Surfers, snorkellers and helmet-camera users want to film in the sea with a small action camera that isn't sealed. They need a watertight housing that holds it, shows its screen, works its four keys, and fixes to a base on a board or helmet. It is loaded by hand, with wet fingers and no tools. It meets salt water, sand and knocks, and is rinsed after use. A repairer must be able to replace a scratched lens window. Yearly volume is 200,000.

**The camera** is 59 mm wide, 41 high and 26 deep, and weighs 56 g. Seen from behind, its lens (22 mm across, 4.5 proud) is 15 left of centre and 5.5 up. Its 7 mm keys click after 0.8 mm at 2 N: one on top, 20 right of centre; one in front, 19 right and 7 up; two on the right side, 12.5 apart.

**The tilt joint** must suit customary camera mounts: two housing fingers, 3 mm thick with ends 15 across, in 3.2 mm slots, on an M5 screw in 5.5 mm holes.

**The base** has rails 25.5 mm long, with lips 25 apart over a channel 30.4 wide, for flanges 3.3 thick. A ridge up to 4.5 wide and 3 high runs down its middle.

The maker is a general consumer-goods firm with machining, casting, sheet and wire work, plastics and rubber moulding, finishing and catalogue suppliers.

| Need | Target or limit |
|---|---|
| Water depth | 30 m, dry inside, no key held down |
| Finger force on a key | 20 N at most |
| Hand force to shut the case | 30 N at most |
| Snag on the closure, dry or deep | 20 N without opening |
| Clear view, from 3 mm behind the lens's front rim | 100° at least |
| Tilt | 75° at least, set by hand |
| Pull along the base's rails | 70 N without release |
| Finger force to release from the base | 20 N a side at most |
| Size on its foot | 105 mm wide, 95 high at most |
| Mass without camera | 110 g at most |

---

**What 30 metres does**

Thirty metres of water is 0.3 MPa. On a rear opening of about 67 × 49 mm that is 0.3 × 3283 = 985 N, so I want the water to push the closure shut. On a key it is the opposite problem: anything that the water can push inward may press the key by itself, and the key needs only 2 N.

**Getting the camera in**

A round screw cap is the obvious watertight closure. The camera's diagonal is about 71 mm, and 4.5 mm a side for wall and thread makes 80. The foot's 3.3 mm flange and the 15 mm finger ends below it take at least 18 more. That is 98 mm against a limit of 95, so the cap loses.

I choose a rectangular tub with a rear door hinged at the bottom. A silicone gasket sits in the door and meets a shoulder in the tub's mouth. It is 5.9 mm high in a room of 4.5, so it is squeezed by 24% before anything gives. The door's rim stands 0.3 mm off the tub, and the two meet under water, which limits the squeeze.

The screen has to be seen, so tub and door are clear polycarbonate, which takes knocks better than acrylic. The door plate is 3 mm thick. As a plate with freely turning edges it sees 0.45 × 0.3 × 49² / 3² = 36 MPa, against a yield of about 60. At 2 mm it would see 81. The camera's back is 2.8 mm from the plate, and two 4 mm foam pads fill that gap and press the camera forward on its stops. The tub's walls are 2.5 mm. Making walls and door 4 mm would add about 20 g and use up the mass limit.

**Shutting it with 30 N**

I estimate that the gasket pushes back with 120 N and the pads with 20. Hinge and latch share that, 70 N each. A plain snap catch has no gain, so the hand would have to push the full 70 N. I need a lever.

The latch is an over-centre pair on top: a lever turning on two lugs of the tub, and a hook pinned to the lever's front, whose lip lies behind three ledges on the door. While the gasket is being squeezed, the 70 N acts on an arm of under 5 mm about the lever pin. The finger is 18 mm out, so it needs less than 20 N before friction. Shut, the lever lies about 7° past centre and rests on the tub.

That isn't enough at depth. At 5 m the water pushes the door with 0.05 × 3283 = 164 N, more than the 140 N of gasket and pads, so the hook goes slack. I add a small sprung lock inside the lever, with a claw that snaps under a barbed post on the tub. A 20 N snag at the lever's nose puts about 20 × 18.1 / 8.5 = 43 N on the claw. Its 0.9 mm edge, caught over 6.5 mm, shears at 7 MPa. The thumb slides the lock 1.6 mm aside to open.

**Keys that the sea doesn't press**

A rubber membrane would need no sliding seal. But 9 mm of membrane takes 0.3 × 64 = 19 N at 30 m and would hold the key down. A 2.5 mm stem takes only 1.5 N, so I use four stainless plungers, each through two greased O-rings. The bore is 4.5 mm, which squeezes the 1.2 mm cord by 17%.

The spring must beat water and ring drag together. I estimate the drag at 2.4 N, or 3.9 N with cord at its upper limit. The spring has 0.55 mm wire, 2.5 working coils and a rate of 2.8 N/mm. Squeezed from 7.1 to 5.0 mm it gives 5.9 N, against 5.4 N at worst. I order the rings in 60 Shore A to keep the drag down. An acetal washer on a step of the bore carries the spring, so the rings don't.

The stroke is 1.7 mm. It covers the 0.5 gap, the key's 0.8 and 0.25 of camera play. An E-clip inside the case holds each plunger. At the front button there is no room to bring the clip straight in, so a lane in the tub's wall leads it there.

**A window that can be changed**

Moulding the window into the tub saves pieces, but a scratch then costs the whole tub. I use a flat glass pane, 31 × 2 mm, on an O-ring squeezed by 27%. A screwed bezel holds it, and the eight screw holes are blind and outside the seal. Water presses the pane on to the tub's boss, over a 23 mm aperture. The stress is 1.2 × 0.3 × 11.5² / 2² = 12 MPa. A 1 mm pane would see 48, too much for plain glass.

**Foot and tilt**

The joint's sizes are given. The housing's two fingers sit between three on the foot, and a thumbscrew clamps four faces into a captive cap nut. The thumbscrew's wings sweep a radius of nearly 10 mm, and the tub's underside is only about 8 mm above the axis. So the knob is 42 mm long and carries its wings out past the tub's side.

The foot is one polycarbonate moulding. Two spring arms carry barbs that catch 1.1 mm a side behind the rails. Each arm is 1.9 mm thick at its root and 22.3 long. Bent far enough to release, a plain strip of that size sees about 44 MPa; rooted 3 mm nearer its tip it would see 78 and yield. The real arm has a stiffening band, and I estimate 55 MPa. A tongue between the arms stops them 0.3 mm after release.

**Making and assembling 200,000**

Tub, door, latch pieces, bezel and foot are injection moulded in polycarbonate. The tub is drawn along the lens axis with 1° of draft, and slides form its top and side button collars, lugs and fingers. The gasket is compression moulded and parted at its holding beads, away from the sealing faces. Plungers are cold headed, then grooved. Pins are headless cut wire with a knurl at one end. The knob is moulded over a standard M5 × 25 bolt. Pane, O-rings, clips, screws and cap nut are bought.

The window goes on first. Then each bore gets its rings, washer, spring and plunger, and the clip from inside. The gasket and pads go into the door. Door, lever with lock, and hook are pinned on in that order, and the shut, empty case is pressure-tested. Last come the foot, with its nut pressed in, and the thumbscrew.

**Against the brief**

- 30 m, dry, no key held down: to be tested. Springs of nominal force keep 0.5 N in hand over the highest drag, and only with greased rings, so the springs must be made to within that.
- Key force: 10.7 N of spring, 3.9 of drag and 2 of key make 16.6 N against 20; met if the drag estimate holds.
- Shutting force: under 20 N before friction; to be tested.
- Snag: 7 MPa in the claw's edge; to be tested on the whole latch.
- View: met, 2 × arctan(14.05 / 8.9) = 115° at the bezel, against 100. Under water the flat pane narrows the picture, but cuts no more of it off.
- Tilt: met, 92° against 75 (55 down, 37 up).
- Pull on the rails: estimated at 85 N without friction; to be tested.
- Release: estimated at 11 N a side; to be tested.
- Size: met, 93 mm wide over button heads and knob, 82 high, against 105 and 95.
- Mass: met on estimate, about 90 g against 110.
- Base: fits, with flanges 30 mm wide in 30.4, the deck 24.6 in 25, and a groove 5 × 3.5 over the 4.5 × 3 ridge.
- Wet fingers, sand and knocks: not shown; loading trials, grit and drop tests come before release.

Some weak spots stay open. Midway along the door's sides the gasket keeps only about 15% squeeze, and creep and tolerance may take that to 9%; if aged gaskets leak, they must be made higher. Stem rings at the ends of their tolerances are squeezed anywhere from 6 to 24%, so cord, stem and bore need closer limits. With the camera against its near ribs, the gap at the side keys falls to about 0.25 mm, and to 0.16 at 30 m. The foot's arms come close to yield on release, and pass it when pinched hard against the tongue: 55 × 1.4 / 1.1 = 70 MPa. They must be made longer, and pull and release worked out again. The button and lock springs are 304, so they depend on the rinse after salt water; a salt-spray test must show whether they need 316.

design.py (build123d, millimetres) builds the pieces and their assembly, and ends with product, the parts list, where each made piece names the folder of its shop programs. Its other words: bodies: what moves as one, the first standing still; joins: how the copies of a body hold; joints: a tree, each at 0 in the pose drawn; after: joints that move first; holds_by: the pair that keeps a setting, or hand, or load; lifted: off the floor for this move; stops: copies that meet at the end of a range; followers: pushed along until they touch; springs: their two ends; order: each copy with the way it comes from, and how far; show: about six seconds of the product at work; comes_out: pulls right out; prop: only held or worked on; pushed: stays until it is moved on; limbs: a latch, tab or flap that bends as part of its piece; yearly: how many are made in a year; spec: the ratings, loads, sizes and flows of such a product. Part 1 of 2:

FILE: design.py
"""Dive housing for an action camera, on a quick-release buckle."""
from math import acos, copysign, degrees, radians, tan

from build123d import *


DRAFT, FINE_DRAFT = 1, 0.5
PLAY = 0.2  # between moulded faces that move

# Pivot: the usual action-camera mount, fingers 3 thick in slots of 3.2, M5 screw
PIVOT_Z, PIVOT_HOLE = 13.5, 5.5
FINGER_R, FINGER_T, FINGER_PITCH = 7.5, 3, 6.2
STACK_Y = FINGER_PITCH + FINGER_T / 2

# Body, about the middle of the camera; the lens looks along +x
CASE_Z = 47.5
ROOM_W, ROOM_H, ROOM_R = 65, 47, 4.5  # width
WALL, FLANGE, FRONT_R = 2.5, 3.7, 4.5
MOUTH_X, SHOULDER_X, FLANGE_X, FRONT_X = -12, -10.5, -7.5, 15
RIB_T, RIB_X, RIB_END, RIB_PITCH, RIB_Y, RIB_PROUD = 1.6, -7, 13, 15, 6, 0.5
RIB_PLAY = 0.1  # to the camera at the ribs' front ends
STOPS = [(-24, -RIB_PITCH), (24, -RIB_PITCH), (-24, RIB_PITCH), (-RIB_Y, RIB_PITCH)]

# Camera
CAMERA_W, CAMERA_H, CAMERA_R = 59, 41, 1.5  # width
CAMERA_BACK, CAMERA_SEAM, CAMERA_FRONT = -14, 10, 12
DIAMOND, DIAMOND_PITCH, DIAMOND_GRIDS = 1.5, 2, ((11, 18), (12, 19))
SCREEN_W, SCREEN_H = 41, 29
KEY_D, KEY_H, KEY_GAP, KEY_TRAVEL = 7, 3, 0.5, 0.8  # a key has clicked after its travel

# Lens port
LENS_Y, LENS_Z, LENS_D = 15, 5.5, 22
BOSS_W, BOSS_X, BOSS_POCKET, APERTURE = 38, 19.7, 32, 23
BEZEL_W, BEZEL_R, BEZEL_T = 39, 6, 3.6
BEZEL_BORE, BEZEL_MOUTH = 28, 31
PANE_D, PANE_T = 31, 2
SEAL_D, SEAL_CORD, SEAL_GROOVE_W, SEAL_GROOVE_H = 25, 1.5, 2, 1.1  # O-ring 25 x 1.5
SCREW_D, SCREW_L, SCREW_SEAT, SCREW_PILOT, NOTCH_W = 1.6, 6, 2.2, 1.35, 3.4
SCREWS = [p for a in (-8, 8) for b in (-17, 17) for p in ((a, b), (b, a))]
CORING_D, CORING_PITCH = 5, 28.5

# Buttons; heights count outward from the seat of the clip
SIDE_X, SIDE_PITCH, TOP_Y, FRONT_Y, FRONT_Z = -4, 12.5, -20, -19, 7
COLLAR_D, COLLAR_BORE, COLLAR_H, DRAIN_W, DRAIN_H = 12.2, 9.8, 9, 2.6, 3
COLLAR_WAIST, COLLAR_BLEND, COLLAR_EDGE = 5.2, 0.6, 0.3
RING_CORD, GLAND_D, GLAND_FLOOR, GLAND_TOP, GLAND_BOSS = 1.2, 4.5, 1, 3.7, 7.6  # for two greased O-rings 2.5 x 1.2 of 60 Shore A
GLAND_MOUTH, GLAND_LEAD = 4.9, 0.6  # a cone of 18 degrees leads the rings in
WASHER_D, WASHER_T = 5.4, 0.8
STEM_D, SHANK_D, TIP_L, STROKE = 2.5, 3.6, 1.5, 1.7  # the stroke covers the gap, the key's travel and the camera's play
HEAD_D, HEAD_Z, HEAD_RIM, HEAD_DOME = 9, 9.5, 0.4, 0.9
CLIP_GROOVE, CLIP_SLOT, CLIP_T = 1.9, 0.55, 0.5  # DIN 6799
CLIP_LANE_W, CLIP_LANE_L = 6.5, 14  # the way in for the front button's clip and its applicator
SPRING_D, SPRING_WIRE, SPRING_COILS, SPRING_FREE = 5.4, 0.55, 2.5, 7.1  # 5.9 N fitted, 10.7 N pressed
SPRING_Z = GLAND_TOP + WASHER_T

# Door
DOOR_BACK, DOOR_RIM, DOOR_T = -19.8, MOUTH_X - 0.3, 3
LIP_IN, LIP_OUT, LIP_X, GROOVE_OUT, GROOVE_X = -2.2, -0.4, -8, 2.4, -15  # the lip backs the gasket and keeps the door flat
GASKET_W, GASKET_TIP = 1.9, 1.2  # 30 Shore A
FOOT_SQUEEZE, TIP_SQUEEZE = 0.5, 0.9  # against the groove's floor and the body's shoulder: 5.9 high in a room of 4.5
BEAD_X, BEAD_ROOT, BEAD_LAND, BEAD_GRIP = -14.2, 1.2, 0.4, 0.25  # a bead on each flank of the gasket is squeezed in the groove and holds it there
PAD_L, PAD_W, PAD_T, PAD_R, PAD_Z = 44, 5, 4, 1, 17.5  # squeezed by 30% behind the camera
HINGE_X, HINGE_Z, KNUCKLE_R = -10.7, -30.5, 2.6
HINGE_Y, KNUCKLE_W, HINGE_LUG_T, LUG_T = 20, 16, 7, 3  # each knuckle is forked round a lug of the body
GUSSET_X, GUSSET_H = 6, 1.8  # leads the lug's load into the floor and its rib
PIN_D, PIN_GRIP, PIN_CHAMFER = 2, 2.1, 0.2
KNURL_D, KNURL_L = 2.11, 2.2  # drawn at its mean size; its crests stand to 2.3 and bite 0.2
TAKE_UP = 0.08  # running holes lie so far ahead of their pins, so that their play costs the gasket no squeeze
HINGE_PIN_L, HOOK_PIN_L, LEVER_PIN_L = 56, 24, 17

# Latch, about the hook pin; the lever pin lies 3.5 degrees past the line from there to the catch
HOOK_PIN_X, HOOK_PIN_Z, LATCH_TILT = 12, 29.5, 2.5
LEVER_PIN, CATCH, CATCH_R = (-14.5, 0.4), (-30.3, -1), 0.8
LATCH_TOP, LATCH_FRONT, LATCH_WALL = 3.4, 3.8, 2
HOOK_BACK, BAR_FRONT, BAR_W, BAR_BOTTOM = -34, -20, 48, -2.9  # width
NECK_W, NECK_BOTTOM, WINDOW_W = 24.2, -3.6, 17.9  # widths
WING_LANE_Y, WING_LANE_W, LEDGE_PLAY = 17.6, 8.4, 0.8  # three ledges hold the door flat
LANES = [(-WING_LANE_Y, WING_LANE_W), (0, WINDOW_W), (WING_LANE_Y, WING_LANE_W)]
LEVER_W, LEVER_R, LEVER_FOOT_X, LEVER_FOOT_R = 17.4, 3, -4, 2
LATCH_LUG_Y, LATCH_LUG_R, LEDGE_TOP, LEDGE_FRONT = 4.5, 3.4, 31.8, -13.8
CHEEK_Y, LEVER_HOLLOW, LEVER_ROOF = LATCH_LUG_Y + LUG_T / 2 + PLAY, 1.4, 2.35

# Slide lock: rides on both latch pins, and keeps the lever down when deep water slackens the hook
LOCK_Y, LOCK_WEB, LOCK_BACK, LOCK_STROKE = 1, 3.2, -9.5, 1.6
CLAW_Y, CLAW_TOP, THUMB_H, FORK_BACK, FORK_H = -3.3, -1.25, 0.7, -2.2, 4.4
POST_X, POST_L, POST_T, POST_BARB, POST_UNDER, POST_TOP = 2.8, 6.5, 2.5, 1, 28.5, 30.6  # on the body
SPIGOT, SPIGOT_D = (-6.5, 0.4), 2.2  # carries the spring, in line with thumb ridge and claw
LOCK_SPRING_D, LOCK_SPRING_WIRE, LOCK_SPRING_COILS, LOCK_SPRING_FREE = 3.1, 0.3, 5, 7.5  # 1.5 N fitted

# Buckle: slides into the usual flat or curved base; its rails are taken as 25.5 long, with lips 25 apart over a channel 30.4 wide
NOSE_X, NOSE_BACK, NOSE_W, NOSE_H, NOSE_CROWN = -17.3, -8, 33, 9.3, 60
RAIL_W, RAIL_H, RAIL_PADS, RAIL_END, DECK_W, DECK_H = 30, 3.3, (-5.3, 3.3), 7, 24.6, 5.6  # widths
RELIEF_X, RELIEF_L, RELIEF_H, RELIEF_DEPTH = -7.5, 3.2, 3.5, 0.6  # depth
ARM_ROOT, ARM_BEND, ARM_BELLY, ARM_TIP, ARM_H, TIP_H = 6, 15, 22, 28.3, 8.8, 6.8
ARM_T, ARM_TOE, ARM_FLARE, ARM_BAND = 1.9, 0.3, 1.1, 0.6  # above the band, an arm is wider than the deck only between barb and tip
BARB_X, BARB_W, BARB_RAKE, BARB_CURVE, TONGUE_X, GUIDE_W = 17.5, 32.6, 0.3, 25, 21.5, 5  # the barbs catch 1.1 behind the rails
ARM_SLIT, PINCH = 1.4, 7  # the tongue stops the arms with the barbs inside the rails
NUT_AF, NUT_H, NUT_BOSS_R, NUT_SLOT_W, NUT_SLOT_Z = 8, 4, 5.7, 4.8, 7
NUT_PLAY, NUT_RIB_R, NUT_CRUSH = 0.1, 0.5, 0.1
NUT_Y = NUT_H - DECK_W / 2

# Thumbscrew
BOLT_D, BOLT_L, BOLT_HEAD, BOLT_SUNK = 5, 25, 3.5, 4.2
KNOB_Y = STACK_Y - 0.15  # the knob's flat seat
KNOB_D, KNOB_L, KNOB_BORE, WING_R, WING_T, WING_L = 11.6, 42, 8.6, 10, 3, 12


def taper(x):
    """How far the body's walls have leaned in at x."""
    return (x - MOUTH_X) * tan(radians(DRAFT))


def across(x):
    return Plane.YZ.offset(x)


def outline(offset):
    """The room's outline, grown by offset."""
    return RectangleRounded(ROOM_W + 2 * offset, ROOM_H + 2 * offset, ROOM_R + offset)


def band(x, inner, outer):
    with BuildSketch(across(x)) as ring:
        outline(outer)
        RectangleRounded(ROOM_W + 2 * inner, ROOM_H + 2 * inner, ROOM_R + inner, mode=Mode.SUBTRACT)
    return ring.sketch


def eye(centre, radius, start, end):
    """Side view of a lug: from start, round the centre counter-clockwise, to end."""
    with BuildSketch(Plane.XZ) as side:
        with BuildLine():
            touch = []
            for foot, way in ((start, 1), (end, -1)):
                out = Vector(foot) - Vector(centre)
                touch.append(Vector(centre) + (out.normalized() * radius).rotate(Axis.Z, way * degrees(acos(radius / out.length))))
            leg = Line(start, touch[0])
            TangentArc(*touch, tangent=leg % 1)
            Polyline(touch[1], end, start)
        make_face()
    return side.sketch


def blade(side, y, thickness, neutral):
    """A side view made solid at y, thinning by the fine draft along the neutral plane's normal."""
    with BuildPart() as plate:
        extrude(side, thickness, both=True)
        for flank in (Vector(0, 1, 0), Vector(0, -1, 0)):
            lean = neutral.z_dir * tan(radians(FINE_DRAFT))
            split(bisect_by=Plane(neutral.origin + flank * thickness / 2, z_dir=flank + lean), keep=Keep.BOTTOM)
    return Pos(Y=y) * plate.part


def cross_hole(x, z, d, length):
    with Locations(Pos(x, 0, z) * Rot(X=90)):
        Cylinder(d / 2, length, mode=Mode.SUBTRACT)


def turned(points):
    """A solid of revolution about z through (radius, height) points."""
    with BuildPart() as solid:
        with BuildSketch(Plane.XZ):
            Polygon(*points, align=None)
        revolve()
    return solid.part


def in_case(x, z):
    """A point of the latch, as (x, z) of the body."""
    p = (LATCH * Pos(x, 0, z)).position
    return p.X, p.Z


LATCH = Pos(HOOK_PIN_X, 0, HOOK_PIN_Z) * Rot(Y=LATCH_TILT)
PORT = Plane((BOSS_X, LENS_Y, LENS_Z), x_dir=(0, 1, 0), z_dir=(1, 0, 0))
BUTTONS = {
    "record": Plane((0, TOP_Y, ROOM_H / 2 - taper(0)), x_dir=(0, 1, 0), z_dir=(0, 0, 1)),
    "mode": Plane((FRONT_X, FRONT_Y, FRONT_Z), x_dir=(0, 1, 0), z_dir=(1, 0, 0)),
    "up": Plane((SIDE_X, taper(SIDE_X) - ROOM_W / 2, SIDE_PITCH / 2), x_dir=(0, 0, 1), z_dir=(0, -1, 0)),
    "down": Plane((SIDE_X, taper(SIDE_X) - ROOM_W / 2, -SIDE_PITCH / 2), x_dir=(0, 0, 1), z_dir=(0, -1, 0)),
}
LEVER_X, LEVER_Z = in_case(*LEVER_PIN)
CATCH_X, CATCH_Z = in_case(*CATCH)
LEDGE_X = CATCH_X - 0.08  # the lip lies at the bottom of the ledge's wider groove
MOUNT_Z = PIVOT_Z - CASE_Z


def room():
    """The body's inside: the camera's room, the gasket's seat, a pocket for the lens, and one for the front key with a lane for its clip."""
    with BuildPart() as hollow:
        with BuildSketch(across(MOUTH_X)):
            outline(0)
        extrude(amount=FRONT_X - WALL - MOUTH_X, taper=DRAFT)
        fillet(hollow.faces().sort_by(Axis.X)[-1].edges(), FRONT_R - WALL)
        with BuildSketch(across(MOUTH_X)):
            outline(GROOVE_OUT)
        extrude(amount=SHOULDER_X - MOUTH_X, taper=DRAFT)
        with BuildSketch(PORT.offset(CAMERA_SEAM - BOSS_X)):
            Circle(BOSS_POCKET / 2)
        extrude(amount=BOSS_X - WALL - CAMERA_SEAM, taper=DRAFT)
        with BuildSketch(BUTTONS["mode"].offset(-WALL)):
            Circle(KEY_D / 2 + 0.5)
            RectangleRounded(CLIP_LANE_L, CLIP_LANE_W, 1, align=(Align.MIN, Align.CENTER))
        extrude(amount=WALL, taper=DRAFT)
    return hollow.part


def collars(count):
    """One button collar, or a pair that is blended at its waist; the rim is rounded."""
    with BuildPart() as guard:
        with BuildSketch() as plan:
            with GridLocations(SIDE_PITCH, 0, count, 1, align=Align.MIN):
                Circle(COLLAR_D / 2 + 0.1)
            if count == 2:
                with Locations((SIDE_PITCH / 2, 0)):
                    Rectangle(DRAIN_W, COLLAR_WAIST)
                fillet(plan.vertices().filter_by_position(Axis.X, SIDE_PITCH / 2 - 1, SIDE_PITCH / 2 + 1), COLLAR_BLEND)
        extrude(amount=COLLAR_H, taper=DRAFT)
        fillet(guard.edges().group_by(Axis.Z)[-1], COLLAR_EDGE)
    return guard.part


def make_body():
    top, inside = ROOM_H / 2 + 1, FRONT_X - WALL
    well = turned([(0, -1), (STEM_D / 2 + 0.1, -1), (STEM_D / 2 + 0.1, GLAND_FLOOR), (GLAND_D / 2, GLAND_FLOOR), (GLAND_D / 2, GLAND_TOP - GLAND_LEAD),
                   (GLAND_MOUTH / 2, GLAND_TOP), (WASHER_D / 2 + 0.1, GLAND_TOP), (WASHER_D / 2 + 0.1, SPRING_Z), (GLAND_BOSS / 2, SPRING_Z), (GLAND_BOSS / 2 + 0.05, WALL + 0.5),
                   (COLLAR_BORE / 2 - 0.1, WALL + 0.5), (COLLAR_BORE / 2, COLLAR_H), (0, COLLAR_H)])
    latch_lug = eye((LEVER_X, LEVER_Z), LATCH_LUG_R, (LEVER_X + 4.5, top), (LEVER_X - 4, top))
    hinge_lug = eye((HINGE_X + TAKE_UP, HINGE_Z), KNUCKLE_R, (MOUTH_X + 0.1, -top - 2), (FLANGE_X + 1, -top - 1))
    with BuildSketch(Plane.XZ) as gusset:
        Polygon((HINGE_X + 1, -top), (HINGE_X + 1, -ROOM_H / 2 - WALL - GUSSET_H), (FLANGE_X, -ROOM_H / 2 - WALL - GUSSET_H), (GUSSET_X, -top - 1), (GUSSET_X, -top), align=None)
    finger = eye((0, MOUNT_Z), FINGER_R, (-FINGER_R - 0.3, -top), (FINGER_R + 1, -top))
    with BuildPart() as body:
        # Tub and flange
        with BuildSketch(across(MOUTH_X)):
            outline(WALL)
        extrude(amount=FRONT_X - MOUTH_X, taper=DRAFT)
        fillet(body.faces().sort_by(Axis.X)[-1].edges(), FRONT_R)
        with BuildPart() as flange:
            with BuildSketch(across(MOUTH_X)):
                outline(FLANGE)
            extrude(amount=FLANGE_X - MOUTH_X, taper=DRAFT)
            chamfer(flange.faces().sort_by(Axis.X)[-1].edges(), 1.5)
        # Lens boss
        with BuildSketch(PORT):
            RectangleRounded(BOSS_W, BOSS_W, BEZEL_R - 0.5)
        extrude(amount=-(BOSS_X - FRONT_X + FRONT_R), taper=-FINE_DRAFT)
        # Side ribs and button collars
        with BuildSketch(Plane.XZ.offset(ROOM_W / 2)), Locations(((RIB_X + RIB_END) / 2, 0)), GridLocations(0, RIB_PITCH, 1, 3):
            SlotOverall(RIB_END - RIB_X, RIB_T)
        extrude(amount=WALL + RIB_PROUD, taper=3 * DRAFT)
        add([BUTTONS["record"] * collars(1), BUTTONS["mode"] * collars(1), BUTTONS["down"] * collars(2)])
        # Wall over the clip's lane, from the front collar to the lens boss
        with BuildSketch(BUTTONS["mode"]):
            Rectangle(LENS_Y - FRONT_Y - BOSS_W / 2 + 1, CLIP_LANE_W + 2 * WALL, align=(Align.MIN, Align.CENTER))
        extrude(amount=WALL, taper=DRAFT)
        add(room(), mode=Mode.SUBTRACT)
        # Ribs and stops that locate the camera; a floor rib backs it under the record button
        with BuildSketch(across(inside + 0.5)):
            rib_y, rib_z = CAMERA_W / 2 + RIB_PLAY + 2, CAMERA_H / 2 + RIB_PLAY + 2
            with Locations((-rib_y, 0)), GridLocations(0, RIB_PITCH, 1, 3):
                Rectangle(4, RIB_T)
            with Locations((rib_y, 0)), GridLocations(0, 2 * RIB_PITCH, 1, 2):
                Rectangle(4, RIB_T)
            with Locations((-RIB_Y, rib_z), (RIB_Y, rib_z), (TOP_Y, -rib_z), (-TOP_Y, -rib_z)):
                Rectangle(RIB_T, 4)
        extrude(amount=RIB_X - inside - 0.5, taper=FINE_DRAFT)
        chamfer([e for e in body.edges(Select.LAST) if abs(e.center().X - RIB_X) < 0.01 and e.length < RIB_T
                 and abs(e.center().Y) < CAMERA_W / 2 + 1 and abs(e.center().Z) < CAMERA_H / 2 + 1], 1.5)
        with BuildSketch(across(inside)), Locations(*STOPS):
            Circle(1.5)
        extrude(amount=CAMERA_FRONT - inside, taper=10)
        # Lens port: aperture, seal groove, screw holes and coring
        with BuildSketch(PORT):
            Circle(APERTURE / 2)
        extrude(amount=-WALL, taper=DRAFT, mode=Mode.SUBTRACT)
        with BuildSketch(PORT):
            Circle(SEAL_D / 2 + SEAL_GROOVE_W)
            Circle(SEAL_D / 2, mode=Mode.SUBTRACT)
        extrude(amount=-SEAL_GROOVE_H, mode=Mode.SUBTRACT)
        with Locations(PORT), Locations(*SCREWS):
            Hole(SCREW_PILOT / 2, SCREW_L - SCREW_SEAT + 0.6)
        with BuildSketch(PORT), GridLocations(CORING_PITCH, CORING_PITCH, 2, 2):
            Circle(CORING_D / 2)
        extrude(amount=FRONT_X - BOSS_X, taper=DRAFT, mode=Mode.SUBTRACT)
        # Button glands and drains
        for seat in BUTTONS.values():
            add(seat * well, mode=Mode.SUBTRACT)
            with BuildSketch(Plane(seat.from_local_coords((0, 0, COLLAR_H)), x_dir=seat.y_dir, z_dir=seat.x_dir)) as drain:
                Polygon((-DRAIN_W / 2, 0), (0.1 - DRAIN_W / 2, -DRAIN_H), (DRAIN_W / 2 - 0.1, -DRAIN_H), (DRAIN_W / 2, 0), align=None)
                fillet(drain.vertices().group_by(Axis.Y)[0], 0.7)
            extrude(amount=SIDE_PITCH / 2 + 0.2, both=True, mode=Mode.SUBTRACT)
        # Barbed post for the slide lock
        with BuildSketch(across(POST_X)), Locations((CLAW_Y - PLAY, 0)):
            Polygon((-POST_T, top), (0, top), (0, POST_UNDER), (POST_BARB, POST_UNDER), (POST_BARB, POST_UNDER + 0.9), (-PLAY, POST_TOP), (-POST_T, POST_TOP), align=None)
        extrude(amount=POST_L, taper=FINE_DRAFT)
        # Latch lugs, hinge lugs and mount fingers
        for side in (-1, 1):
            add(blade(latch_lug, side * LATCH_LUG_Y, LUG_T, Plane.XY.offset(LEVER_Z)))
            add(blade(hinge_lug + gusset.sketch, side * HINGE_Y, HINGE_LUG_T, -Plane.XY.offset(HINGE_Z)))
            add(blade(finger, side * FINGER_PITCH / 2, FINGER_T, -Plane.XY.offset(MOUNT_Z)))
        cross_hole(LEVER_X + TAKE_UP, LEVER_Z, PIN_D + PLAY, LEVER_W)
        cross_hole(HINGE_X + TAKE_UP, HINGE_Z, PIN_D + PLAY, HINGE_PIN_L)
        cross_hole(0, MOUNT_Z, PIVOT_HOLE, 2 * STACK_Y)
    return body.part


def knuckle_side():
    """Side view of a door knuckle, which curls under the body's flange."""
    root = -ROOM_H / 2 - FLANGE
    with BuildSketch(Plane.XZ) as side:
        with BuildLine():
            nose = CenterArc((HINGE_X, HINGE_Z), KNUCKLE_R, -110, 200)
            heel = TangentArc(nose @ 0, (DOOR_BACK + DOOR_T + 0.4, root - 1.2), tangent=-(nose % 0))
            blend = TangentArc(heel @ 1, (DOOR_BACK + 1.6, root + 0.9), tangent=heel % 1)
            Polyline(blend @ 1, (DOOR_RIM, root + 0.9), (DOOR_RIM, root - 0.6), nose @ 1)
        make_face()
    return side.sketch


def knuckle_slot(y):
    """The room for a hinge lug; it leaves a web behind the lug."""
    web, root = HINGE_X - KNUCKLE_R - PLAY, -ROOM_H / 2 - FLANGE
    with BuildSketch(Plane.XZ) as side:
        Polygon((0, root), (DOOR_RIM, root), (web, root - 1.5), (web, HINGE_Z), (DOOR_BACK, HINGE_Z - 0.2), (DOOR_BACK, HINGE_Z - 5), (0, HINGE_Z - 5), align=None)
    return blade(side.sketch, y, HINGE_LUG_T + 2 * PLAY, -across(HINGE_X))


def make_door():
    with BuildPart() as door:
        with BuildSketch(across(DOOR_RIM)):
            outline(FLANGE)
        extrude(amount=DOOR_BACK - DOOR_RIM, taper=DRAFT)
        chamfer(door.faces().sort_by(Axis.X)[0].edges(), 1.6, 2.9, reference=door.faces().sort_by(Axis.X)[0])
        # Gasket groove, lip and the tray for the pads
        extrude(band(GROOVE_X, LIP_OUT, GROOVE_OUT), DOOR_RIM - GROOVE_X, mode=Mode.SUBTRACT)
        with BuildSketch(across(DOOR_RIM)):
            outline(LIP_OUT)
        extrude(amount=LIP_X - DOOR_RIM, taper=FINE_DRAFT)
        with BuildSketch(across(LIP_X)):
            outline(LIP_IN)
        extrude(amount=DOOR_BACK + DOOR_T - LIP_X, taper=DRAFT, mode=Mode.SUBTRACT)
        fillet(door.faces(Select.LAST).sort_by(Axis.X)[0].edges(), 0.8)
        # Ledges, each with a groove for the hook's lip
        with BuildSketch(across(LEDGE_FRONT)):
            for y, width in LANES:
                with Locations((y, LEDGE_TOP)):
                    Rectangle(width - 2 * LEDGE_PLAY, LEDGE_TOP - ROOM_H / 2 - GROOVE_OUT - 0.1, align=(Align.CENTER, Align.MAX))
        extrude(amount=LEDGE_X - LEDGE_FRONT, taper=DRAFT)
        fillet(door.edges().filter_by(Axis.Y).group_by(Axis.Z)[-2], 0.8)
        cross_hole(LEDGE_X, CATCH_Z, 2 * CATCH_R + PLAY, BAR_W)
        # Knuckles
        for y in (-HINGE_Y, HINGE_Y):
            add(blade(knuckle_side(), y, KNUCKLE_W, -across(HINGE_X)) - knuckle_slot(y))
        cross_hole(HINGE_X, HINGE_Z, PIN_GRIP, 2 * HINGE_PIN_L)
    return door.part

def make_gasket():
    """At its free size. The shut door squeezes it by 24%, or by 15 to 19% once door, hinge and latch have given."""
    middle, crest = (LIP_OUT + GROOVE_OUT) / 2, (GROOVE_OUT - LIP_OUT) / 2 + BEAD_GRIP
    flank = [(GROOVE_X - FOOT_SQUEEZE, GASKET_TIP / 2), (BEAD_X - BEAD_ROOT / 2, GASKET_W / 2), (BEAD_X - BEAD_LAND / 2, crest),
             (BEAD_X + BEAD_LAND / 2, crest), (BEAD_X + BEAD_ROOT / 2, GASKET_W / 2), (SHOULDER_X + TIP_SQUEEZE, GASKET_TIP / 2)]
    with BuildPart() as gasket:
        with BuildSketch(Plane.YZ, mode=Mode.PRIVATE) as path:
            outline(middle)
        with BuildSketch() as section, Locations((0, ROOM_W / 2 + middle)):
            Polygon(*[(x, -y) for x, y in flank], *reversed(flank), align=None)
            ends = section.vertices().group_by(Axis.X)
            fillet(ends[0] + ends[-1], 0.5)
        sweep(path=path.sketch.wire())
    return gasket.part


def make_pad():
    with BuildPart() as pad:
        with BuildSketch():
            RectangleRounded(PAD_L, PAD_W, PAD_R)
        extrude(amount=PAD_T)
    return pad.part


def hook_lanes():
    """The ways for the door's ledges under the hook's roof, and the window between its arms; they widen to the front."""
    rear, roof, window, front = HOOK_BACK + LATCH_WALL + 0.3, LATCH_TOP - LATCH_WALL, BAR_FRONT + 0.5, LATCH_FRONT + 5
    with BuildSketch(Plane.XZ) as side:
        Polygon((rear, NECK_BOTTOM), (front, NECK_BOTTOM), (front, LATCH_TOP), (window, LATCH_TOP), (window, roof + 0.2), (rear, roof), align=None)
    return [blade(side.sketch, y, width, -across(BAR_FRONT)) for y, width in LANES]


def hook_step():
    """What is cut from under the hook's bar, to clear the door and the flange."""
    with BuildPart() as step:
        with BuildSketch(Plane.XZ):
            Polygon((2 * HOOK_BACK, BAR_BOTTOM), (2 * HOOK_BACK, NECK_BOTTOM), (BAR_FRONT + 4, NECK_BOTTOM), (BAR_FRONT + 2.5, BAR_BOTTOM), align=None)
        extrude(amount=BAR_W, both=True)
    return step.part


def make_hook():
    with BuildPart() as hook:
        # Rear bar and neck
        with BuildSketch(Plane.XY.offset(NECK_BOTTOM)) as plan, Locations((HOOK_BACK, 0)):
            Rectangle(BAR_FRONT - HOOK_BACK, BAR_W, align=(Align.MIN, Align.CENTER))
            Rectangle(LATCH_FRONT - HOOK_BACK, NECK_W, align=(Align.MIN, Align.CENTER))
            fillet(plan.vertices().filter_by_position(Axis.X, HOOK_BACK, BAR_FRONT), 2)
        extrude(amount=LATCH_TOP - NECK_BOTTOM, taper=2 * DRAFT)
        fillet(hook.edges().group_by(Axis.Z)[-1].sort_by(Axis.X)[-1], LATCH_TOP)
        fillet(hook.edges().group_by(Axis.Z)[-1].sort_by(Axis.X)[0], 1)
        add([hook_step(), *hook_lanes()], mode=Mode.SUBTRACT)
        # The lip that catches the door, and coring of the ribs between the lanes
        with BuildSketch(Plane.XZ):
            SlotCenterPoint((CATCH[0] - 1, CATCH[1]), CATCH, 2 * CATCH_R)
        extrude(amount=WING_LANE_Y + WING_LANE_W / 2, both=True)
        with BuildSketch(Plane.XY.offset(NECK_BOTTOM)), Locations(((HOOK_BACK + BAR_FRONT) / 2, 0)), GridLocations(0, NECK_W - LATCH_WALL, 1, 2):
            SlotOverall(9, 1.4)
        extrude(amount=LATCH_TOP - LATCH_WALL - NECK_BOTTOM, taper=DRAFT, mode=Mode.SUBTRACT)
        cross_hole(0, 0, PIN_GRIP, BAR_W)
    return hook.part


def lever_coring():
    """The hollow between the lever's cheeks, open to the rear."""
    with BuildPart() as hollow:
        with BuildSketch(Plane.XY.offset(LEVER_ROOF)), Locations((LEVER_HOLLOW, 0)):
            Rectangle(-HOOK_BACK, 2 * CHEEK_Y, align=(Align.MAX, Align.CENTER))
        extrude(amount=-2 * LATCH_TOP, taper=-DRAFT)
    return hollow.part


def make_lever():
    foot_x = in_case(LEVER_FOOT_X, -LEVER_FOOT_R)[0]
    foot_z = (LATCH.inverse() * Pos(foot_x, 0, ROOM_H / 2 + WALL - taper(foot_x) + LEVER_FOOT_R)).position.Z
    with BuildPart() as lever:
        # Side view: the foot stops on the body, and a finger lifts the nose
        with BuildSketch(Plane.XZ):
            with BuildLine():
                heel = CenterArc(LEVER_PIN, LEVER_R, 90, 180)
                foot = CenterArc((LEVER_FOOT_X, foot_z), LEVER_FOOT_R, -110, 40)
                brow = CenterArc((LATCH_FRONT - LEVER_R - PLAY, LEVER_PIN[1]), LEVER_R, 0, 90)
                Line(heel @ 1, foot @ 0)
                Polyline(foot @ 1, (LEVER_R - 0.5, -LEVER_R), (LEVER_R + 0.5, 1 - LEVER_R), brow @ 0)
                Line(brow @ 1, heel @ 0)
            make_face()
        extrude(amount=LEVER_W / 2, both=True)
        add(lever_coring(), mode=Mode.SUBTRACT)
        # Window for the lugs and the lock; its edges are the lock's stops
        with BuildSketch(Plane.XY.offset(LEVER_ROOF)):
            stop = LOCK_Y + LOCK_STROKE
            Polygon((BAR_FRONT, -CHEEK_Y), (LEVER_HOLLOW, -CHEEK_Y), (LEVER_HOLLOW, stop), (LOCK_BACK, stop), (LOCK_BACK, CHEEK_Y), (BAR_FRONT, CHEEK_Y), align=None)
        extrude(amount=LATCH_WALL, mode=Mode.SUBTRACT)
        cross_hole(*LEVER_PIN, PIN_GRIP, BAR_W)
        cross_hole(TAKE_UP, 0, PIN_D + PLAY, BAR_W)
    return lever.part


def make_lock():
    back, web, pad, nose = Plane.XZ.offset(-LOCK_Y), LOCK_Y - LOCK_WEB, LATCH_TOP - LATCH_WALL, LEVER_HOLLOW - PLAY / 2
    with BuildPart() as lock:
        with BuildSketch(back):
            with BuildLine():
                tail = CenterArc(LEVER_PIN, LEVER_R - 0.5, 90, 180)
                Polyline(tail @ 1, (LOCK_BACK + 1, NECK_BOTTOM), (0, NECK_BOTTOM), (nose, 0.5 - LEVER_R), (nose, LATCH_TOP), (LOCK_BACK, LATCH_TOP), tail @ 0)
            make_face()
        extrude(amount=LOCK_Y + CHEEK_Y, taper=FINE_DRAFT)
        # Room for the lug and the post, which leaves the thumb pad, the claw with its lead-in, and the fork's whole width
        with BuildSketch(Plane.XZ.offset(-web)), Locations((LOCK_BACK, 0)):
            Rectangle(-BAR_FRONT, NECK_W, align=(Align.MAX, Align.CENTER))
        extrude(amount=CHEEK_Y, mode=Mode.SUBTRACT)
        with BuildSketch(Plane.YZ.rotated((0, -LATCH_TILT, 0)).offset(FORK_BACK)):
            Polygon((web, NECK_BOTTOM), (CLAW_Y, CLAW_TOP - 0.9), (CLAW_Y, CLAW_TOP), (web, CLAW_TOP), (web, pad), (-LEVER_W, pad + PLAY), (-LEVER_W, NECK_BOTTOM), align=None)
        extrude(amount=BAR_FRONT, mode=Mode.SUBTRACT)
        # Under the lever's roof: the spring's spigot, and the rest of the fork's length
        with BuildSketch(back):
            with Locations(SPIGOT):
                Circle(SPIGOT_D / 2)
            with Locations((FORK_BACK, 0)):
                Rectangle(nose - FORK_BACK, FORK_H, align=(Align.MIN, Align.CENTER))
        extrude(amount=LOCK_Y + LOCK_STROKE + PLAY - CHEEK_Y, taper=FINE_DRAFT)
        # Thumb ridge; the fork runs between hook pin and lever nose, and the eye keeps the lock from turning
        with BuildSketch(back), Locations((SPIGOT[0], LATCH_TOP)):
            SlotOverall(5, 2 * THUMB_H)
        extrude(amount=LOCK_STROKE, taper=DRAFT)
        with BuildSketch(back):
            SlotCenterPoint((LEVER_R, 0), (0, 0), PIN_D + PLAY)
            with Locations(LEVER_PIN):
                Circle((PIN_GRIP + PLAY) / 2)
        extrude(amount=LEVER_W, both=True, mode=Mode.SUBTRACT)
    return lock.part


def make_lock_spring():
    return make_tube(LOCK_SPRING_D, LOCK_SPRING_D - 2 * LOCK_SPRING_WIRE, CHEEK_Y - LOCK_Y)


def pin_profile(length):
    """Chamfered at both ends, with the knurl at the lower."""
    r, knurl, end = PIN_D / 2, KNURL_D / 2, length / 2
    return [(0, -end), (knurl - PIN_CHAMFER, -end), (knurl, PIN_CHAMFER - end), (knurl, KNURL_L - end), (r, KNURL_L + PIN_CHAMFER - end),
            (r, end - PIN_CHAMFER), (r - PIN_CHAMFER, end), (0, end)]


def make_pin(length):
    return turned(pin_profile(length))


def make_bezel():
    with BuildPart() as bezel:
        with BuildSketch():
            RectangleRounded(BEZEL_W, BEZEL_W, BEZEL_R)
        extrude(amount=BEZEL_T, taper=DRAFT)
        fillet(bezel.edges().group_by(Axis.Z)[-1], 0.8)
        add(turned([(0, 0), (PANE_D / 2 + 0.4, 0), (PANE_D / 2 + 0.35, PANE_T), (BEZEL_BORE / 2, PANE_T), (BEZEL_BORE / 2 + 0.05, PANE_T + 0.7),
                    (BEZEL_MOUTH / 2, BEZEL_T), (0, BEZEL_T)]), mode=Mode.SUBTRACT)
        with BuildSketch(Plane.XY.offset(SCREW_SEAT)):
            for x, y in SCREWS:
                outward = (x + copysign(2, x), y) if abs(x) > abs(y) else (x, y + copysign(2, y))
                SlotCenterPoint(outward, (x, y), NOTCH_W)
        extrude(amount=BEZEL_T, mode=Mode.SUBTRACT)
        with Locations(*SCREWS):
            Hole((SCREW_D + PLAY) / 2)
        with BuildSketch(), GridLocations(CORING_PITCH, CORING_PITCH, 2, 2):
            Circle(CORING_D / 2)
        extrude(amount=BEZEL_T - 2, taper=DRAFT, mode=Mode.SUBTRACT)
    return bezel.part


def make_plunger():
    shoulder = SPRING_Z + STROKE
    with BuildPart() as plunger:
        with BuildSketch(Plane.XZ):
            with BuildLine():
                stem = Polyline((0, HEAD_Z + HEAD_RIM + HEAD_DOME), (0, -TIP_L), (STEM_D / 2 - 0.2, -TIP_L), (STEM_D / 2, 0.3 - TIP_L), (STEM_D / 2, -CLIP_T),
                                (CLIP_GROOVE / 2, -CLIP_T), (CLIP_GROOVE / 2, CLIP_SLOT - CLIP_T), (STEM_D / 2, CLIP_SLOT - CLIP_T), (STEM_D / 2, shoulder), (SHANK_D / 2, shoulder),
                                (SHANK_D / 2, HEAD_Z), (HEAD_D / 2, HEAD_Z), (HEAD_D / 2, HEAD_Z + HEAD_RIM))
                TangentArc(stem @ 0, stem @ 1, tangent=(1, 0))
            make_face()
        revolve()
    return plunger.part


def make_tube(outer, bore, height):
    with BuildPart() as tube:
        with BuildSketch():
            Circle(outer / 2)
            Circle(bore / 2, mode=Mode.SUBTRACT)
        extrude(amount=height)
    return tube.part


def make_washer():
    return make_tube(WASHER_D, STEM_D + PLAY, WASHER_T)


def make_spring():
    return make_tube(SPRING_D, SPRING_D - 2 * SPRING_WIRE, HEAD_Z - SPRING_Z)


def nose(inset):
    """The buckle's crowned nose; with an inset, the hollow under it."""
    with BuildPart() as dome:
        with BuildSketch(Plane.XZ):
            with BuildLine():
                crown = RadiusArc((NOSE_X - 0.5 + inset, 1.2 - inset), (NOSE_BACK + 0.5, NOSE_H - inset), 14)
                Polyline(crown @ 1, (NOSE_BACK + 0.5, -10), (NOSE_X - 0.5 + inset, -10), crown @ 0)
            make_face()
        revolve(axis=Axis((0, 0, NOSE_H - NOSE_CROWN), (1, 0, 0)))
        with BuildSketch() as plan:
            with Locations((NOSE_X + inset, 0)):
                Rectangle(NOSE_BACK - NOSE_X - 2 * inset, NOSE_W - 2 * inset, align=(Align.MIN, Align.CENTER))
            fillet(plan.vertices().group_by(Axis.X)[0], 8.5 - 2 * inset)
        extrude(amount=NOSE_H + 1, taper=DRAFT, mode=Mode.INTERSECT)
    return dome.part


def buckle_coring():
    """The hollows under nose, deck and tongue, and the groove for the base's guide ridge."""
    with BuildPart() as hollows:
        with BuildSketch(), Locations((NOSE_BACK + 0.5, 0)):
            Rectangle(ARM_TIP - NOSE_BACK, GUIDE_W, align=(Align.MIN, Align.CENTER))
            with GridLocations(0, RAIL_W / 2, 1, 2):
                RectangleRounded(ARM_ROOT - NOSE_BACK - 2.5, 6, 1, align=(Align.MIN, Align.CENTER))
        extrude(amount=RAIL_H + PLAY, taper=DRAFT)
        with BuildSketch(), GridLocations(0, GUIDE_W + 6, 1, 2):
            RectangleRounded(TONGUE_X - 2, 3, 1, align=(Align.MIN, Align.CENTER))
        extrude(amount=RAIL_H + PLAY, taper=DRAFT)
        add(nose(2))
    return hollows.part


def nut_pocket():
    """Three crush ribs grip the nut's flats; a slot below drains it."""
    with BuildPart() as pocket:
        with BuildSketch(Plane.XZ.offset(-NUT_Y)), Locations((0, PIVOT_Z)):
            RegularPolygon((NUT_AF + NUT_PLAY) / 2, 6, major_radius=False)
            Rectangle(NUT_SLOT_W, PIVOT_Z - NUT_SLOT_Z, align=(Align.CENTER, Align.MAX))
            with PolarLocations(NUT_AF / 2 - NUT_CRUSH + NUT_RIB_R, 3, 90):
                Circle(NUT_RIB_R, mode=Mode.SUBTRACT)
        extrude(amount=NOSE_W)
    return pocket.part


def relief(side):
    """The shallow recess in the deck's flank, behind the nose."""
    with BuildPart() as recess:
        with BuildSketch(Plane.XZ.offset(side * (RELIEF_DEPTH - DECK_W / 2))), Locations((RELIEF_X, RAIL_H)):
            Rectangle(RELIEF_L, RELIEF_H, align=(Align.MIN, Align.MIN))
        extrude(amount=-side * NOSE_W)
    return recess.part


def make_buckle():
    side, inner, band_y, rail = DECK_W / 2, DECK_W / 2 - ARM_T, DECK_W / 2 + ARM_BAND, RAIL_W / 2
    finger = eye((0, PIVOT_Z), FINGER_R, (FINGER_R + 0.15, DECK_H - 1), (-FINGER_R - 3.5, DECK_H - 0.5))
    nut_boss = eye((0, PIVOT_Z), NUT_BOSS_R, (NUT_BOSS_R + 0.15, DECK_H - 1), (-NUT_BOSS_R - 0.15, DECK_H - 1))
    with BuildPart() as buckle:
        # Spring arms, cut to their side view
        with BuildSketch() as plan:
            Polygon((0, inner), (BARB_X, inner), (ARM_BELLY, inner + ARM_FLARE), (ARM_TIP, inner), (ARM_TIP, side - ARM_TOE), (ARM_BELLY, side + ARM_FLARE),
                    (BARB_X, side), (ARM_BEND, side - ARM_TOE), (ARM_ROOT, side), (0, side), align=None)
            fillet(plan.vertices().group_by(Axis.X)[-2], 8)
            fillet(plan.vertices().group_by(Axis.X)[-1], 0.6)
        extrude(amount=ARM_H + 2, taper=FINE_DRAFT)
        with BuildSketch(Plane.XZ):
            with BuildLine():
                crest = Spline((FINGER_R, ARM_H), (ARM_BEND + 8, TIP_H), tangents=((1, 0), (1, 0)))
                blend = TangentArc(crest @ 0, (NUT_BOSS_R, ARM_H + 1.2), tangent=(-1, 0))
                Polyline(crest @ 1, (ARM_TIP + 1, TIP_H), (ARM_TIP + 1, 0), (1, 0), (1, DECK_H - 1), (NUT_BOSS_R - 0.5, ARM_H + 1.2), blend @ 1)
            make_face()
        extrude(amount=NOSE_W, both=True, mode=Mode.INTERSECT)
        # Rail flange with its two pads, the band along the arm, and the barb with its curved ramp
        with BuildSketch() as sole:
            with BuildLine():
                ramp = RadiusArc((ARM_TIP, band_y), (BARB_X, BARB_W / 2), -BARB_CURVE)
                Polyline(ramp @ 1, (BARB_X + BARB_RAKE, rail - 0.8), (ARM_BEND, band_y), (RAIL_END - 0.7, side + 0.1), (RAIL_END - 1.7, rail),
                         (RAIL_PADS[1], rail), (RAIL_PADS[1] - 0.5, rail - 0.3), (RAIL_PADS[0] + 0.5, rail - 0.3), (RAIL_PADS[0], rail),
                         (NOSE_BACK - 1, rail), (NOSE_BACK - 1, side - 1), (BARB_X, side - 1), (ARM_BELLY, side), (ARM_TIP, side - 1), ramp @ 0)
            make_face()
            fillet(sole.vertices().filter_by_position(Axis.X, RAIL_END - 1, ARM_BEND), 2)
        extrude(amount=RAIL_H, taper=FINE_DRAFT)
        mirror(about=Plane.XZ)
        # Deck, and the guide tongue that stops the arms
        with BuildSketch() as deck:
            waist = inner - ARM_SLIT
            edge = [(TONGUE_X, waist), (ARM_ROOT, waist), (ARM_ROOT, side), (NOSE_BACK - 1, side)]
            Polygon(*edge, *[(x, -y) for x, y in reversed(edge)], align=None)
            fillet(deck.vertices().group_by(Axis.X)[-1], 1)
        extrude(amount=DECK_H, taper=FINE_DRAFT)
        fillet([e for e in buckle.edges() if abs(e.center().X - ARM_ROOT) < 0.1 and abs(e.center().Z - DECK_H / 2) < 0.1], 0.6)
        add(nose(0))
        # Fingers, and the boss that holds the nut
        for y in (-FINGER_PITCH, 0, FINGER_PITCH):
            add(blade(finger, y, FINGER_T, Plane.XY.offset(PIVOT_Z)))
        add(blade(nut_boss, -(side + FINGER_PITCH) / 2, side - FINGER_PITCH, Plane.XY))
        cross_hole(0, PIVOT_Z, PIVOT_HOLE, NOSE_W)
        with BuildSketch(Plane.XZ.offset(-KNOB_Y)), Locations((0, PIVOT_Z)):
            Circle(KNOB_D / 2)
        extrude(amount=-1, mode=Mode.SUBTRACT)
        add([nut_pocket(), relief(-1), relief(1), buckle_coring()], mode=Mode.SUBTRACT)
    return buckle.part


def make_bolt():
    """ISO 4017, M5."""
    with BuildPart() as bolt:
        with BuildSketch():
            RegularPolygon(NUT_AF / 2, 6, major_radius=False)
        extrude(amount=BOLT_HEAD)
        add(turned([(0, 0), (4, 0), (4.7, 0.5), (4.7, BOLT_HEAD - 0.5), (4, BOLT_HEAD), (0, BOLT_HEAD)]), mode=Mode.INTERSECT)
        Cylinder(BOLT_D / 2, BOLT_L, align=(Align.CENTER, Align.CENTER, Align.MAX))
    return bolt.part


def make_knob():
    with BuildPart() as knob:
        with BuildSketch(Plane.XZ.rotated((0, 0, 90))) as wings:
            Polygon((-WING_R, KNOB_L), (0.2 - WING_R, KNOB_L - WING_L + 3), (0, KNOB_L - WING_L - 5), (WING_R - 0.2, KNOB_L - WING_L + 3), (WING_R, KNOB_L), align=None)
            fillet(wings.vertices().group_by(Axis.Y)[1], 4)
        extrude(amount=WING_T, both=True)
        with BuildSketch(Plane.XY.offset(KNOB_L)):
            SlotOverall(2 * WING_R - 0.5, WING_T, rotation=90)
        extrude(amount=-KNOB_L, taper=DRAFT, mode=Mode.INTERSECT)
        with BuildSketch():
            Circle(KNOB_D / 2)
        extrude(amount=KNOB_L, taper=-FINE_DRAFT)
        chamfer(knob.edges().group_by(Axis.Z)[0], 0.8)
        with BuildSketch(Plane.XY.offset(KNOB_L)):
            Circle(KNOB_BORE / 2)
        extrude(amount=BOLT_SUNK + BOLT_HEAD + 2 - KNOB_L, taper=FINE_DRAFT, mode=Mode.SUBTRACT)
        add(Pos(Z=BOLT_SUNK) * make_bolt(), mode=Mode.SUBTRACT)
    return knob.part


def make_cap_nut():
    """DIN 1587, M5."""
    with BuildPart() as nut:
        with BuildSketch():
            RegularPolygon(NUT_AF / 2, 6, major_radius=False)
        extrude(amount=NUT_H)
        add(turned([(0, 0), (4, 0), (4.7, 0.5), (4.7, NUT_H - 0.5), (4, NUT_H), (0, NUT_H)]), mode=Mode.INTERSECT)
        Cylinder(3.8, 10, align=(Align.CENTER, Align.CENTER, Align.MIN))
        fillet(nut.edges().group_by(Axis.Z)[-1], 3.75)
        Hole(BOLT_D / 2, 7.5)
    return nut.part


def make_screw():
    """Pan-head tapping screw."""
    return turned([(0, -SCREW_L), (0.15, -SCREW_L), (SCREW_D / 2, 1.3 - SCREW_L), (SCREW_D / 2, 0), (1.5, 0), (1.5, 0.8), (1.05, 1.3), (0.6, 1.3), (0, 0.5)])


def make_clip():
    with BuildPart() as clip:
        add(make_tube(4.5, CLIP_GROOVE, CLIP_T))
        with BuildSketch():
            Polygon((0.5, -0.8), (2.5, -1.1), (2.5, 1.1), (0.5, 0.8), align=None)
        extrude(amount=CLIP_T, mode=Mode.SUBTRACT)
    return clip.part


def make_key():
    with BuildPart() as key:
        Cylinder(KEY_D / 2, KEY_H, align=(Align.CENTER, Align.CENTER, Align.MAX))
        fillet(key.edges().group_by(Axis.Z)[-1], 0.4)
    return key.part

def make_camera():
    """The camera that the housing holds, from outside: faceplate, lens, screen, key wells and diamond grip."""
    middle = (CAMERA_BACK + CAMERA_SEAM) / 2
    with BuildPart() as camera:
        with BuildSketch(across(CAMERA_BACK)):
            RectangleRounded(CAMERA_W, CAMERA_H, CAMERA_R)
        extrude(amount=CAMERA_FRONT - CAMERA_BACK)
        fillet(camera.edges().group_by(Axis.X)[-1], 0.8)
        with BuildSketch(across(CAMERA_SEAM)):
            Rectangle(ROOM_W, ROOM_H)
            RectangleRounded(CAMERA_W - 0.5, CAMERA_H - 0.5, CAMERA_R, mode=Mode.SUBTRACT)
        extrude(amount=0.2, mode=Mode.SUBTRACT)
        with BuildSketch(across(CAMERA_BACK)):
            Rectangle(SCREEN_W, SCREEN_H)
        extrude(amount=0.3, mode=Mode.SUBTRACT)
        add(PORT.offset(CAMERA_FRONT - BOSS_X) * turned([(0, 0), (LENS_D / 2, 0), (LENS_D / 2, 4), (LENS_D / 2 - 0.5, 4.5), (8, 4.5), (6, 3), (3, 3.8), (0, 4)]))
        with Locations(*[seat.offset(-TIP_L - KEY_GAP) for seat in BUTTONS.values()]):
            Hole(KEY_D / 2 + 0.1, KEY_H + STROKE - KEY_GAP)
    with BuildPart() as dimple:
        with BuildSketch(Plane.XZ.offset(CAMERA_W / 2 + 0.05)):
            RegularPolygon(DIAMOND / 2, 4)
        extrude(amount=-0.35, taper=45)
    lattice = [p.position for columns, rows in DIAMOND_GRIDS for p in GridLocations(DIAMOND_PITCH, DIAMOND_PITCH, columns, rows)]
    return camera.part - [Pos(middle + p.X, 0, p.Y) * Rot(Z=turn) * dimple.solid() for p in lattice for turn in (0, 180)]


if __name__ == "__main__":
    case = Pos(Z=CASE_Z)
    latch, port, along_y = case * LATCH, case * PORT.location, Rot(X=-90)
    seats = [case * seat.location for seat in BUTTONS.values()]
    knob = Pos(0, KNOB_Y, PIVOT_Z) * along_y
    plunger, spring, washer, clip, key = make_plunger(), make_spring(), make_washer(), make_clip(), make_key()
    stem_ring, pad, screw = Torus((STEM_D + RING_CORD) / 2, RING_CORD / 2), make_pad(), make_screw()
    assembly = Compound(children=[
        make_buckle(),  # Buckle-1
        Pos(0, NUT_Y, PIVOT_Z) * Rot(X=90) * make_cap_nut(),  # Cap nut-1
        knob * make_knob(),  # Thumb knob-1
        knob * Pos(Z=BOLT_SUNK) * make_bolt(),  # Thumb bolt-1
        case * make_body(),  # Body-1
        port * Pos(Z=SEAL_CORD / 2 - SEAL_GROOVE_H) * Torus((SEAL_D + SEAL_CORD) / 2, SEAL_CORD / 2),  # Window seal-1
        port * Pos(Z=PANE_T / 2) * Cylinder(PANE_D / 2, PANE_T),  # Window-1
        port * make_bezel(),  # Bezel-1
        *[port * Pos(x, y, SCREW_SEAT) * screw for x, y in SCREWS],  # Bezel screw
        *[seat * plunger for seat in seats],  # Plunger
        *[seat * Pos(Z=SPRING_Z) * spring for seat in seats],  # Button spring
        *[seat * Pos(Z=GLAND_TOP) * washer for seat in seats],  # Button washer
        *[seat * Pos(Z=z) * stem_ring for seat in seats for z in (GLAND_FLOOR + RING_CORD / 2, GLAND_FLOOR + 1.5 * RING_CORD + 0.1)],  # Stem ring
        *[seat * Pos(Z=-CLIP_T) * Rot(Z=180 if name == "mode" else -90) * clip for name, seat in zip(BUTTONS, seats)],  # E-clip
        case * make_door(),  # Door-1
        case * make_gasket(),  # Door gasket-1
        *[case * across(DOOR_BACK + DOOR_T).location * Pos(Y=z) * pad for z in (PAD_Z, -PAD_Z)],  # Cushion pad
        case * Pos(HINGE_X, 0, HINGE_Z) * along_y * make_pin(HINGE_PIN_L),  # Hinge pin-1
        latch * make_lever(),  # Latch lever-1
        case * Pos(LEVER_X, 0, LEVER_Z) * Rot(X=90) * make_pin(LEVER_PIN_L),  # Lever pin-1
        latch * make_lock(),  # Latch lock-1
        latch * Pos(SPIGOT[0], LOCK_Y, SPIGOT[1]) * along_y * make_lock_spring(),  # Lock spring-1
        latch * make_hook(),  # Latch hook-1
        latch * along_y * make_pin(HOOK_PIN_L),  # Hook pin-1
        case * make_camera(),  # Camera-1
        *[seat * Pos(Z=-TIP_L - KEY_GAP) * key for seat in seats],  # Camera key
    ])


def copies(name, count):
    return [f"{name}-{n + 1}" for n in range(count)]


def at(seat, height):
    return seat.from_local_coords((0, 0, height)) + Vector(0, 0, CASE_Z)


def on_latch(place, y):
    x, z = in_case(*place)
    return [x, y, CASE_Z + z]


TILT_RANGE, LEVER_STOP, DOOR_STOP, DOOR_OPEN = [-36.9, 55.5], 160.7, 105.4, 95
UNLOCKED = {"lock": LOCK_STROKE}
SLACK, UNHOOKED = {"lever": 30, "hook": 15.8}, {**UNLOCKED, "lever": 60, "hook": 140}  # the hook lies slack on the door; it is swung up
NUMBERED = [(n + 1, name, seat) for n, (name, seat) in enumerate(BUTTONS.items())]
CAMERA = "action camera 59 x 41 x 26, with four keys"
product = {
    "name": "Action camera dive housing on a buckle mount",
    "yearly": 200000,
    "pieces": {
        "Body": {"folder": "body", "material": "PC", "finish": "clear"},
        "Door": {"folder": "door", "material": "PC", "finish": "clear"},
        "Door gasket": {"folder": "gasket", "material": "silicone", "finish": "white plastic"},
        "Cushion pad": {"folder": "pad", "material": "foam", "finish": "black rubber"},
        "Latch lever": {"folder": "lever", "material": "PC", "finish": "black plastic"},
        "Latch lock": {"folder": "lock", "material": "PC", "finish": "black plastic"},
        "Latch hook": {"folder": "hook", "material": "PC", "finish": "black plastic"},
        "Hinge pin": {"folder": "hinge_pin", "material": "stainless steel 316", "finish": "stainless steel"},
        "Hook pin": {"folder": "hook_pin", "material": "stainless steel 316", "finish": "stainless steel"},
        "Lever pin": {"folder": "lever_pin", "material": "stainless steel 316", "finish": "stainless steel"},
        "Bezel": {"folder": "bezel", "material": "PC", "finish": "black plastic"},
        "Plunger": {"folder": "plunger", "material": "stainless steel 316", "finish": "stainless steel"},
        "Button spring": {"folder": "spring", "material": "stainless steel 304", "finish": "stainless steel"},
        "Lock spring": {"folder": "lock_spring", "material": "stainless steel 304", "finish": "stainless steel"},
        "Button washer": {"folder": "washer", "material": "acetal (POM)", "finish": "white plastic"},
        "Buckle": {"folder": "buckle", "material": "PC", "finish": "black plastic"},
        "Thumb knob": {"folder": "knob", "material": "PC", "finish": "black plastic"},
        "Thumb bolt": {"bought": "ISO4017 M5x25", "material": "stainless steel 316", "finish": "stainless steel"},
        "Cap nut": {"bought": "DIN1587 M5", "material": "brass C360", "finish": "chrome"},  # plated brass, which doesn't gall on the bolt
        "Bezel screw": {"bought": "TAPPING 1.6x6", "material": "stainless steel 316", "finish": "stainless steel"},
        "E-clip": {"bought": "DIN6799 1.9", "material": "stainless spring steel 301", "finish": "stainless steel"},
        "Stem ring": {"bought": "ORING 2.5x1.2", "material": "rubber NBR"},  # 60 Shore A: harder rings hold the button in at depth
        "Window seal": {"bought": "ORING 25x1.5", "material": "silicone"},
        "Window": {"bought": "glass disc 31 x 2, edges ground", "material": "glass", "finish": "clear", "grams": 3.8},
        "Camera": {"bought": CAMERA, "prop": True, "material": "ABS", "finish": "#28282a plastic", "grams": 56},
        "Camera key": {"bought": CAMERA, "material": "ABS", "finish": "#28282a plastic", "grams": 0.1},
    },
    "bodies": {
        "buckle": ["Buckle-1", "Cap nut-1"],
        "thumbscrew": ["Thumb knob-1", "Thumb bolt-1"],
        "housing": ["Body-1", "Window seal-1", "Window-1", "Bezel-1", *copies("Bezel screw", 8), *copies("Button spring", 4), *copies("Button washer", 4), *copies("Stem ring", 8)],
        "door": ["Door-1", "Door gasket-1", "Hinge pin-1", *copies("Cushion pad", 2)],
        "lever": ["Latch lever-1", "Lever pin-1", "Lock spring-1"],
        "lock": ["Latch lock-1"],
        "hook": ["Latch hook-1", "Hook pin-1"],
        "camera": ["Camera-1"],
        **{f"{name} button": [f"Plunger-{n}", f"E-clip-{n}"] for n, name, _ in NUMBERED},
        **{f"{name} key": [f"Camera key-{n}"] for n, name, _ in NUMBERED},
    },
    "joins": [
        ["Cap nut-1", "Buckle-1", "press"], ["Thumb knob-1", "Thumb bolt-1", "overmould"],
        ["Hinge pin-1", "Door-1", "press"], ["Lever pin-1", "Latch lever-1", "press"], ["Hook pin-1", "Latch hook-1", "press"],
        ["Door gasket-1", "Door-1", "press"],  # by its beads, between the groove's walls
        *[[pad, "Door-1", "glue"] for pad in copies("Cushion pad", 2)],
    ],
    "joints": [
        {"name": "thumbscrew", "type": "screw", "on": "buckle", "moves": "thumbscrew", "at": [0, 0, PIVOT_Z], "axis": [0, 1, 0], "pitch": 0.8, "range": [0, 2520], "comes_out": True},
        {"name": "tilt", "type": "hinge", "on": "buckle", "moves": "housing", "at": [0, 0, PIVOT_Z], "axis": [0, 1, 0], "range": TILT_RANGE,
         "after": {"thumbscrew": 180}, "holds_by": ["Thumb knob-1", "Buckle-1"]},
        {"name": "lever", "type": "hinge", "on": "housing", "moves": "lever", "at": [LEVER_X, 0, CASE_Z + LEVER_Z], "axis": [0, -1, 0], "range": [0, LEVER_STOP],
         "after": UNLOCKED, "holds_by": ["Latch lock-1", "Body-1"]},
        {"name": "lock", "type": "slide", "on": "lever", "moves": "lock", "at": on_latch((0, 0), 0), "axis": [0, 1, 0], "range": [0, LOCK_STROKE]},
        {"name": "hook", "type": "hinge", "on": "lever", "moves": "hook", "at": on_latch((0, 0), 0), "axis": [0, 1, 0], "range": [0, 180],
         "after": {**UNLOCKED, "lever": UNHOOKED["lever"]}, "holds_by": "hand"},
        {"name": "door", "type": "hinge", "on": "housing", "moves": "door", "at": [HINGE_X, 0, CASE_Z + HINGE_Z], "axis": [0, -1, 0], "range": [0, DOOR_STOP], "lifted": True,  # opened in the hand
         "after": UNHOOKED, "holds_by": ["Latch hook-1", "Door-1"]},
        {"name": "camera", "type": "slide", "on": "housing", "moves": "camera", "at": [0, 0, CASE_Z], "axis": [-1, 0, 0], "range": [0, 32], "comes_out": True,
         "after": {**UNHOOKED, "door": DOOR_OPEN}},
        *[{"name": name, "type": "slide", "on": "housing", "moves": f"{name} button", "at": at(seat, 0), "axis": -seat.z_dir, "range": [0, STROKE]} for _, name, seat in NUMBERED],
        *[{"name": f"{name} key", "type": "slide", "on": "camera", "moves": f"{name} key", "at": at(seat, -TIP_L - KEY_GAP), "axis": -seat.z_dir, "range": [0, STROKE - KEY_GAP]} for _, name, seat in NUMBERED],
    ],
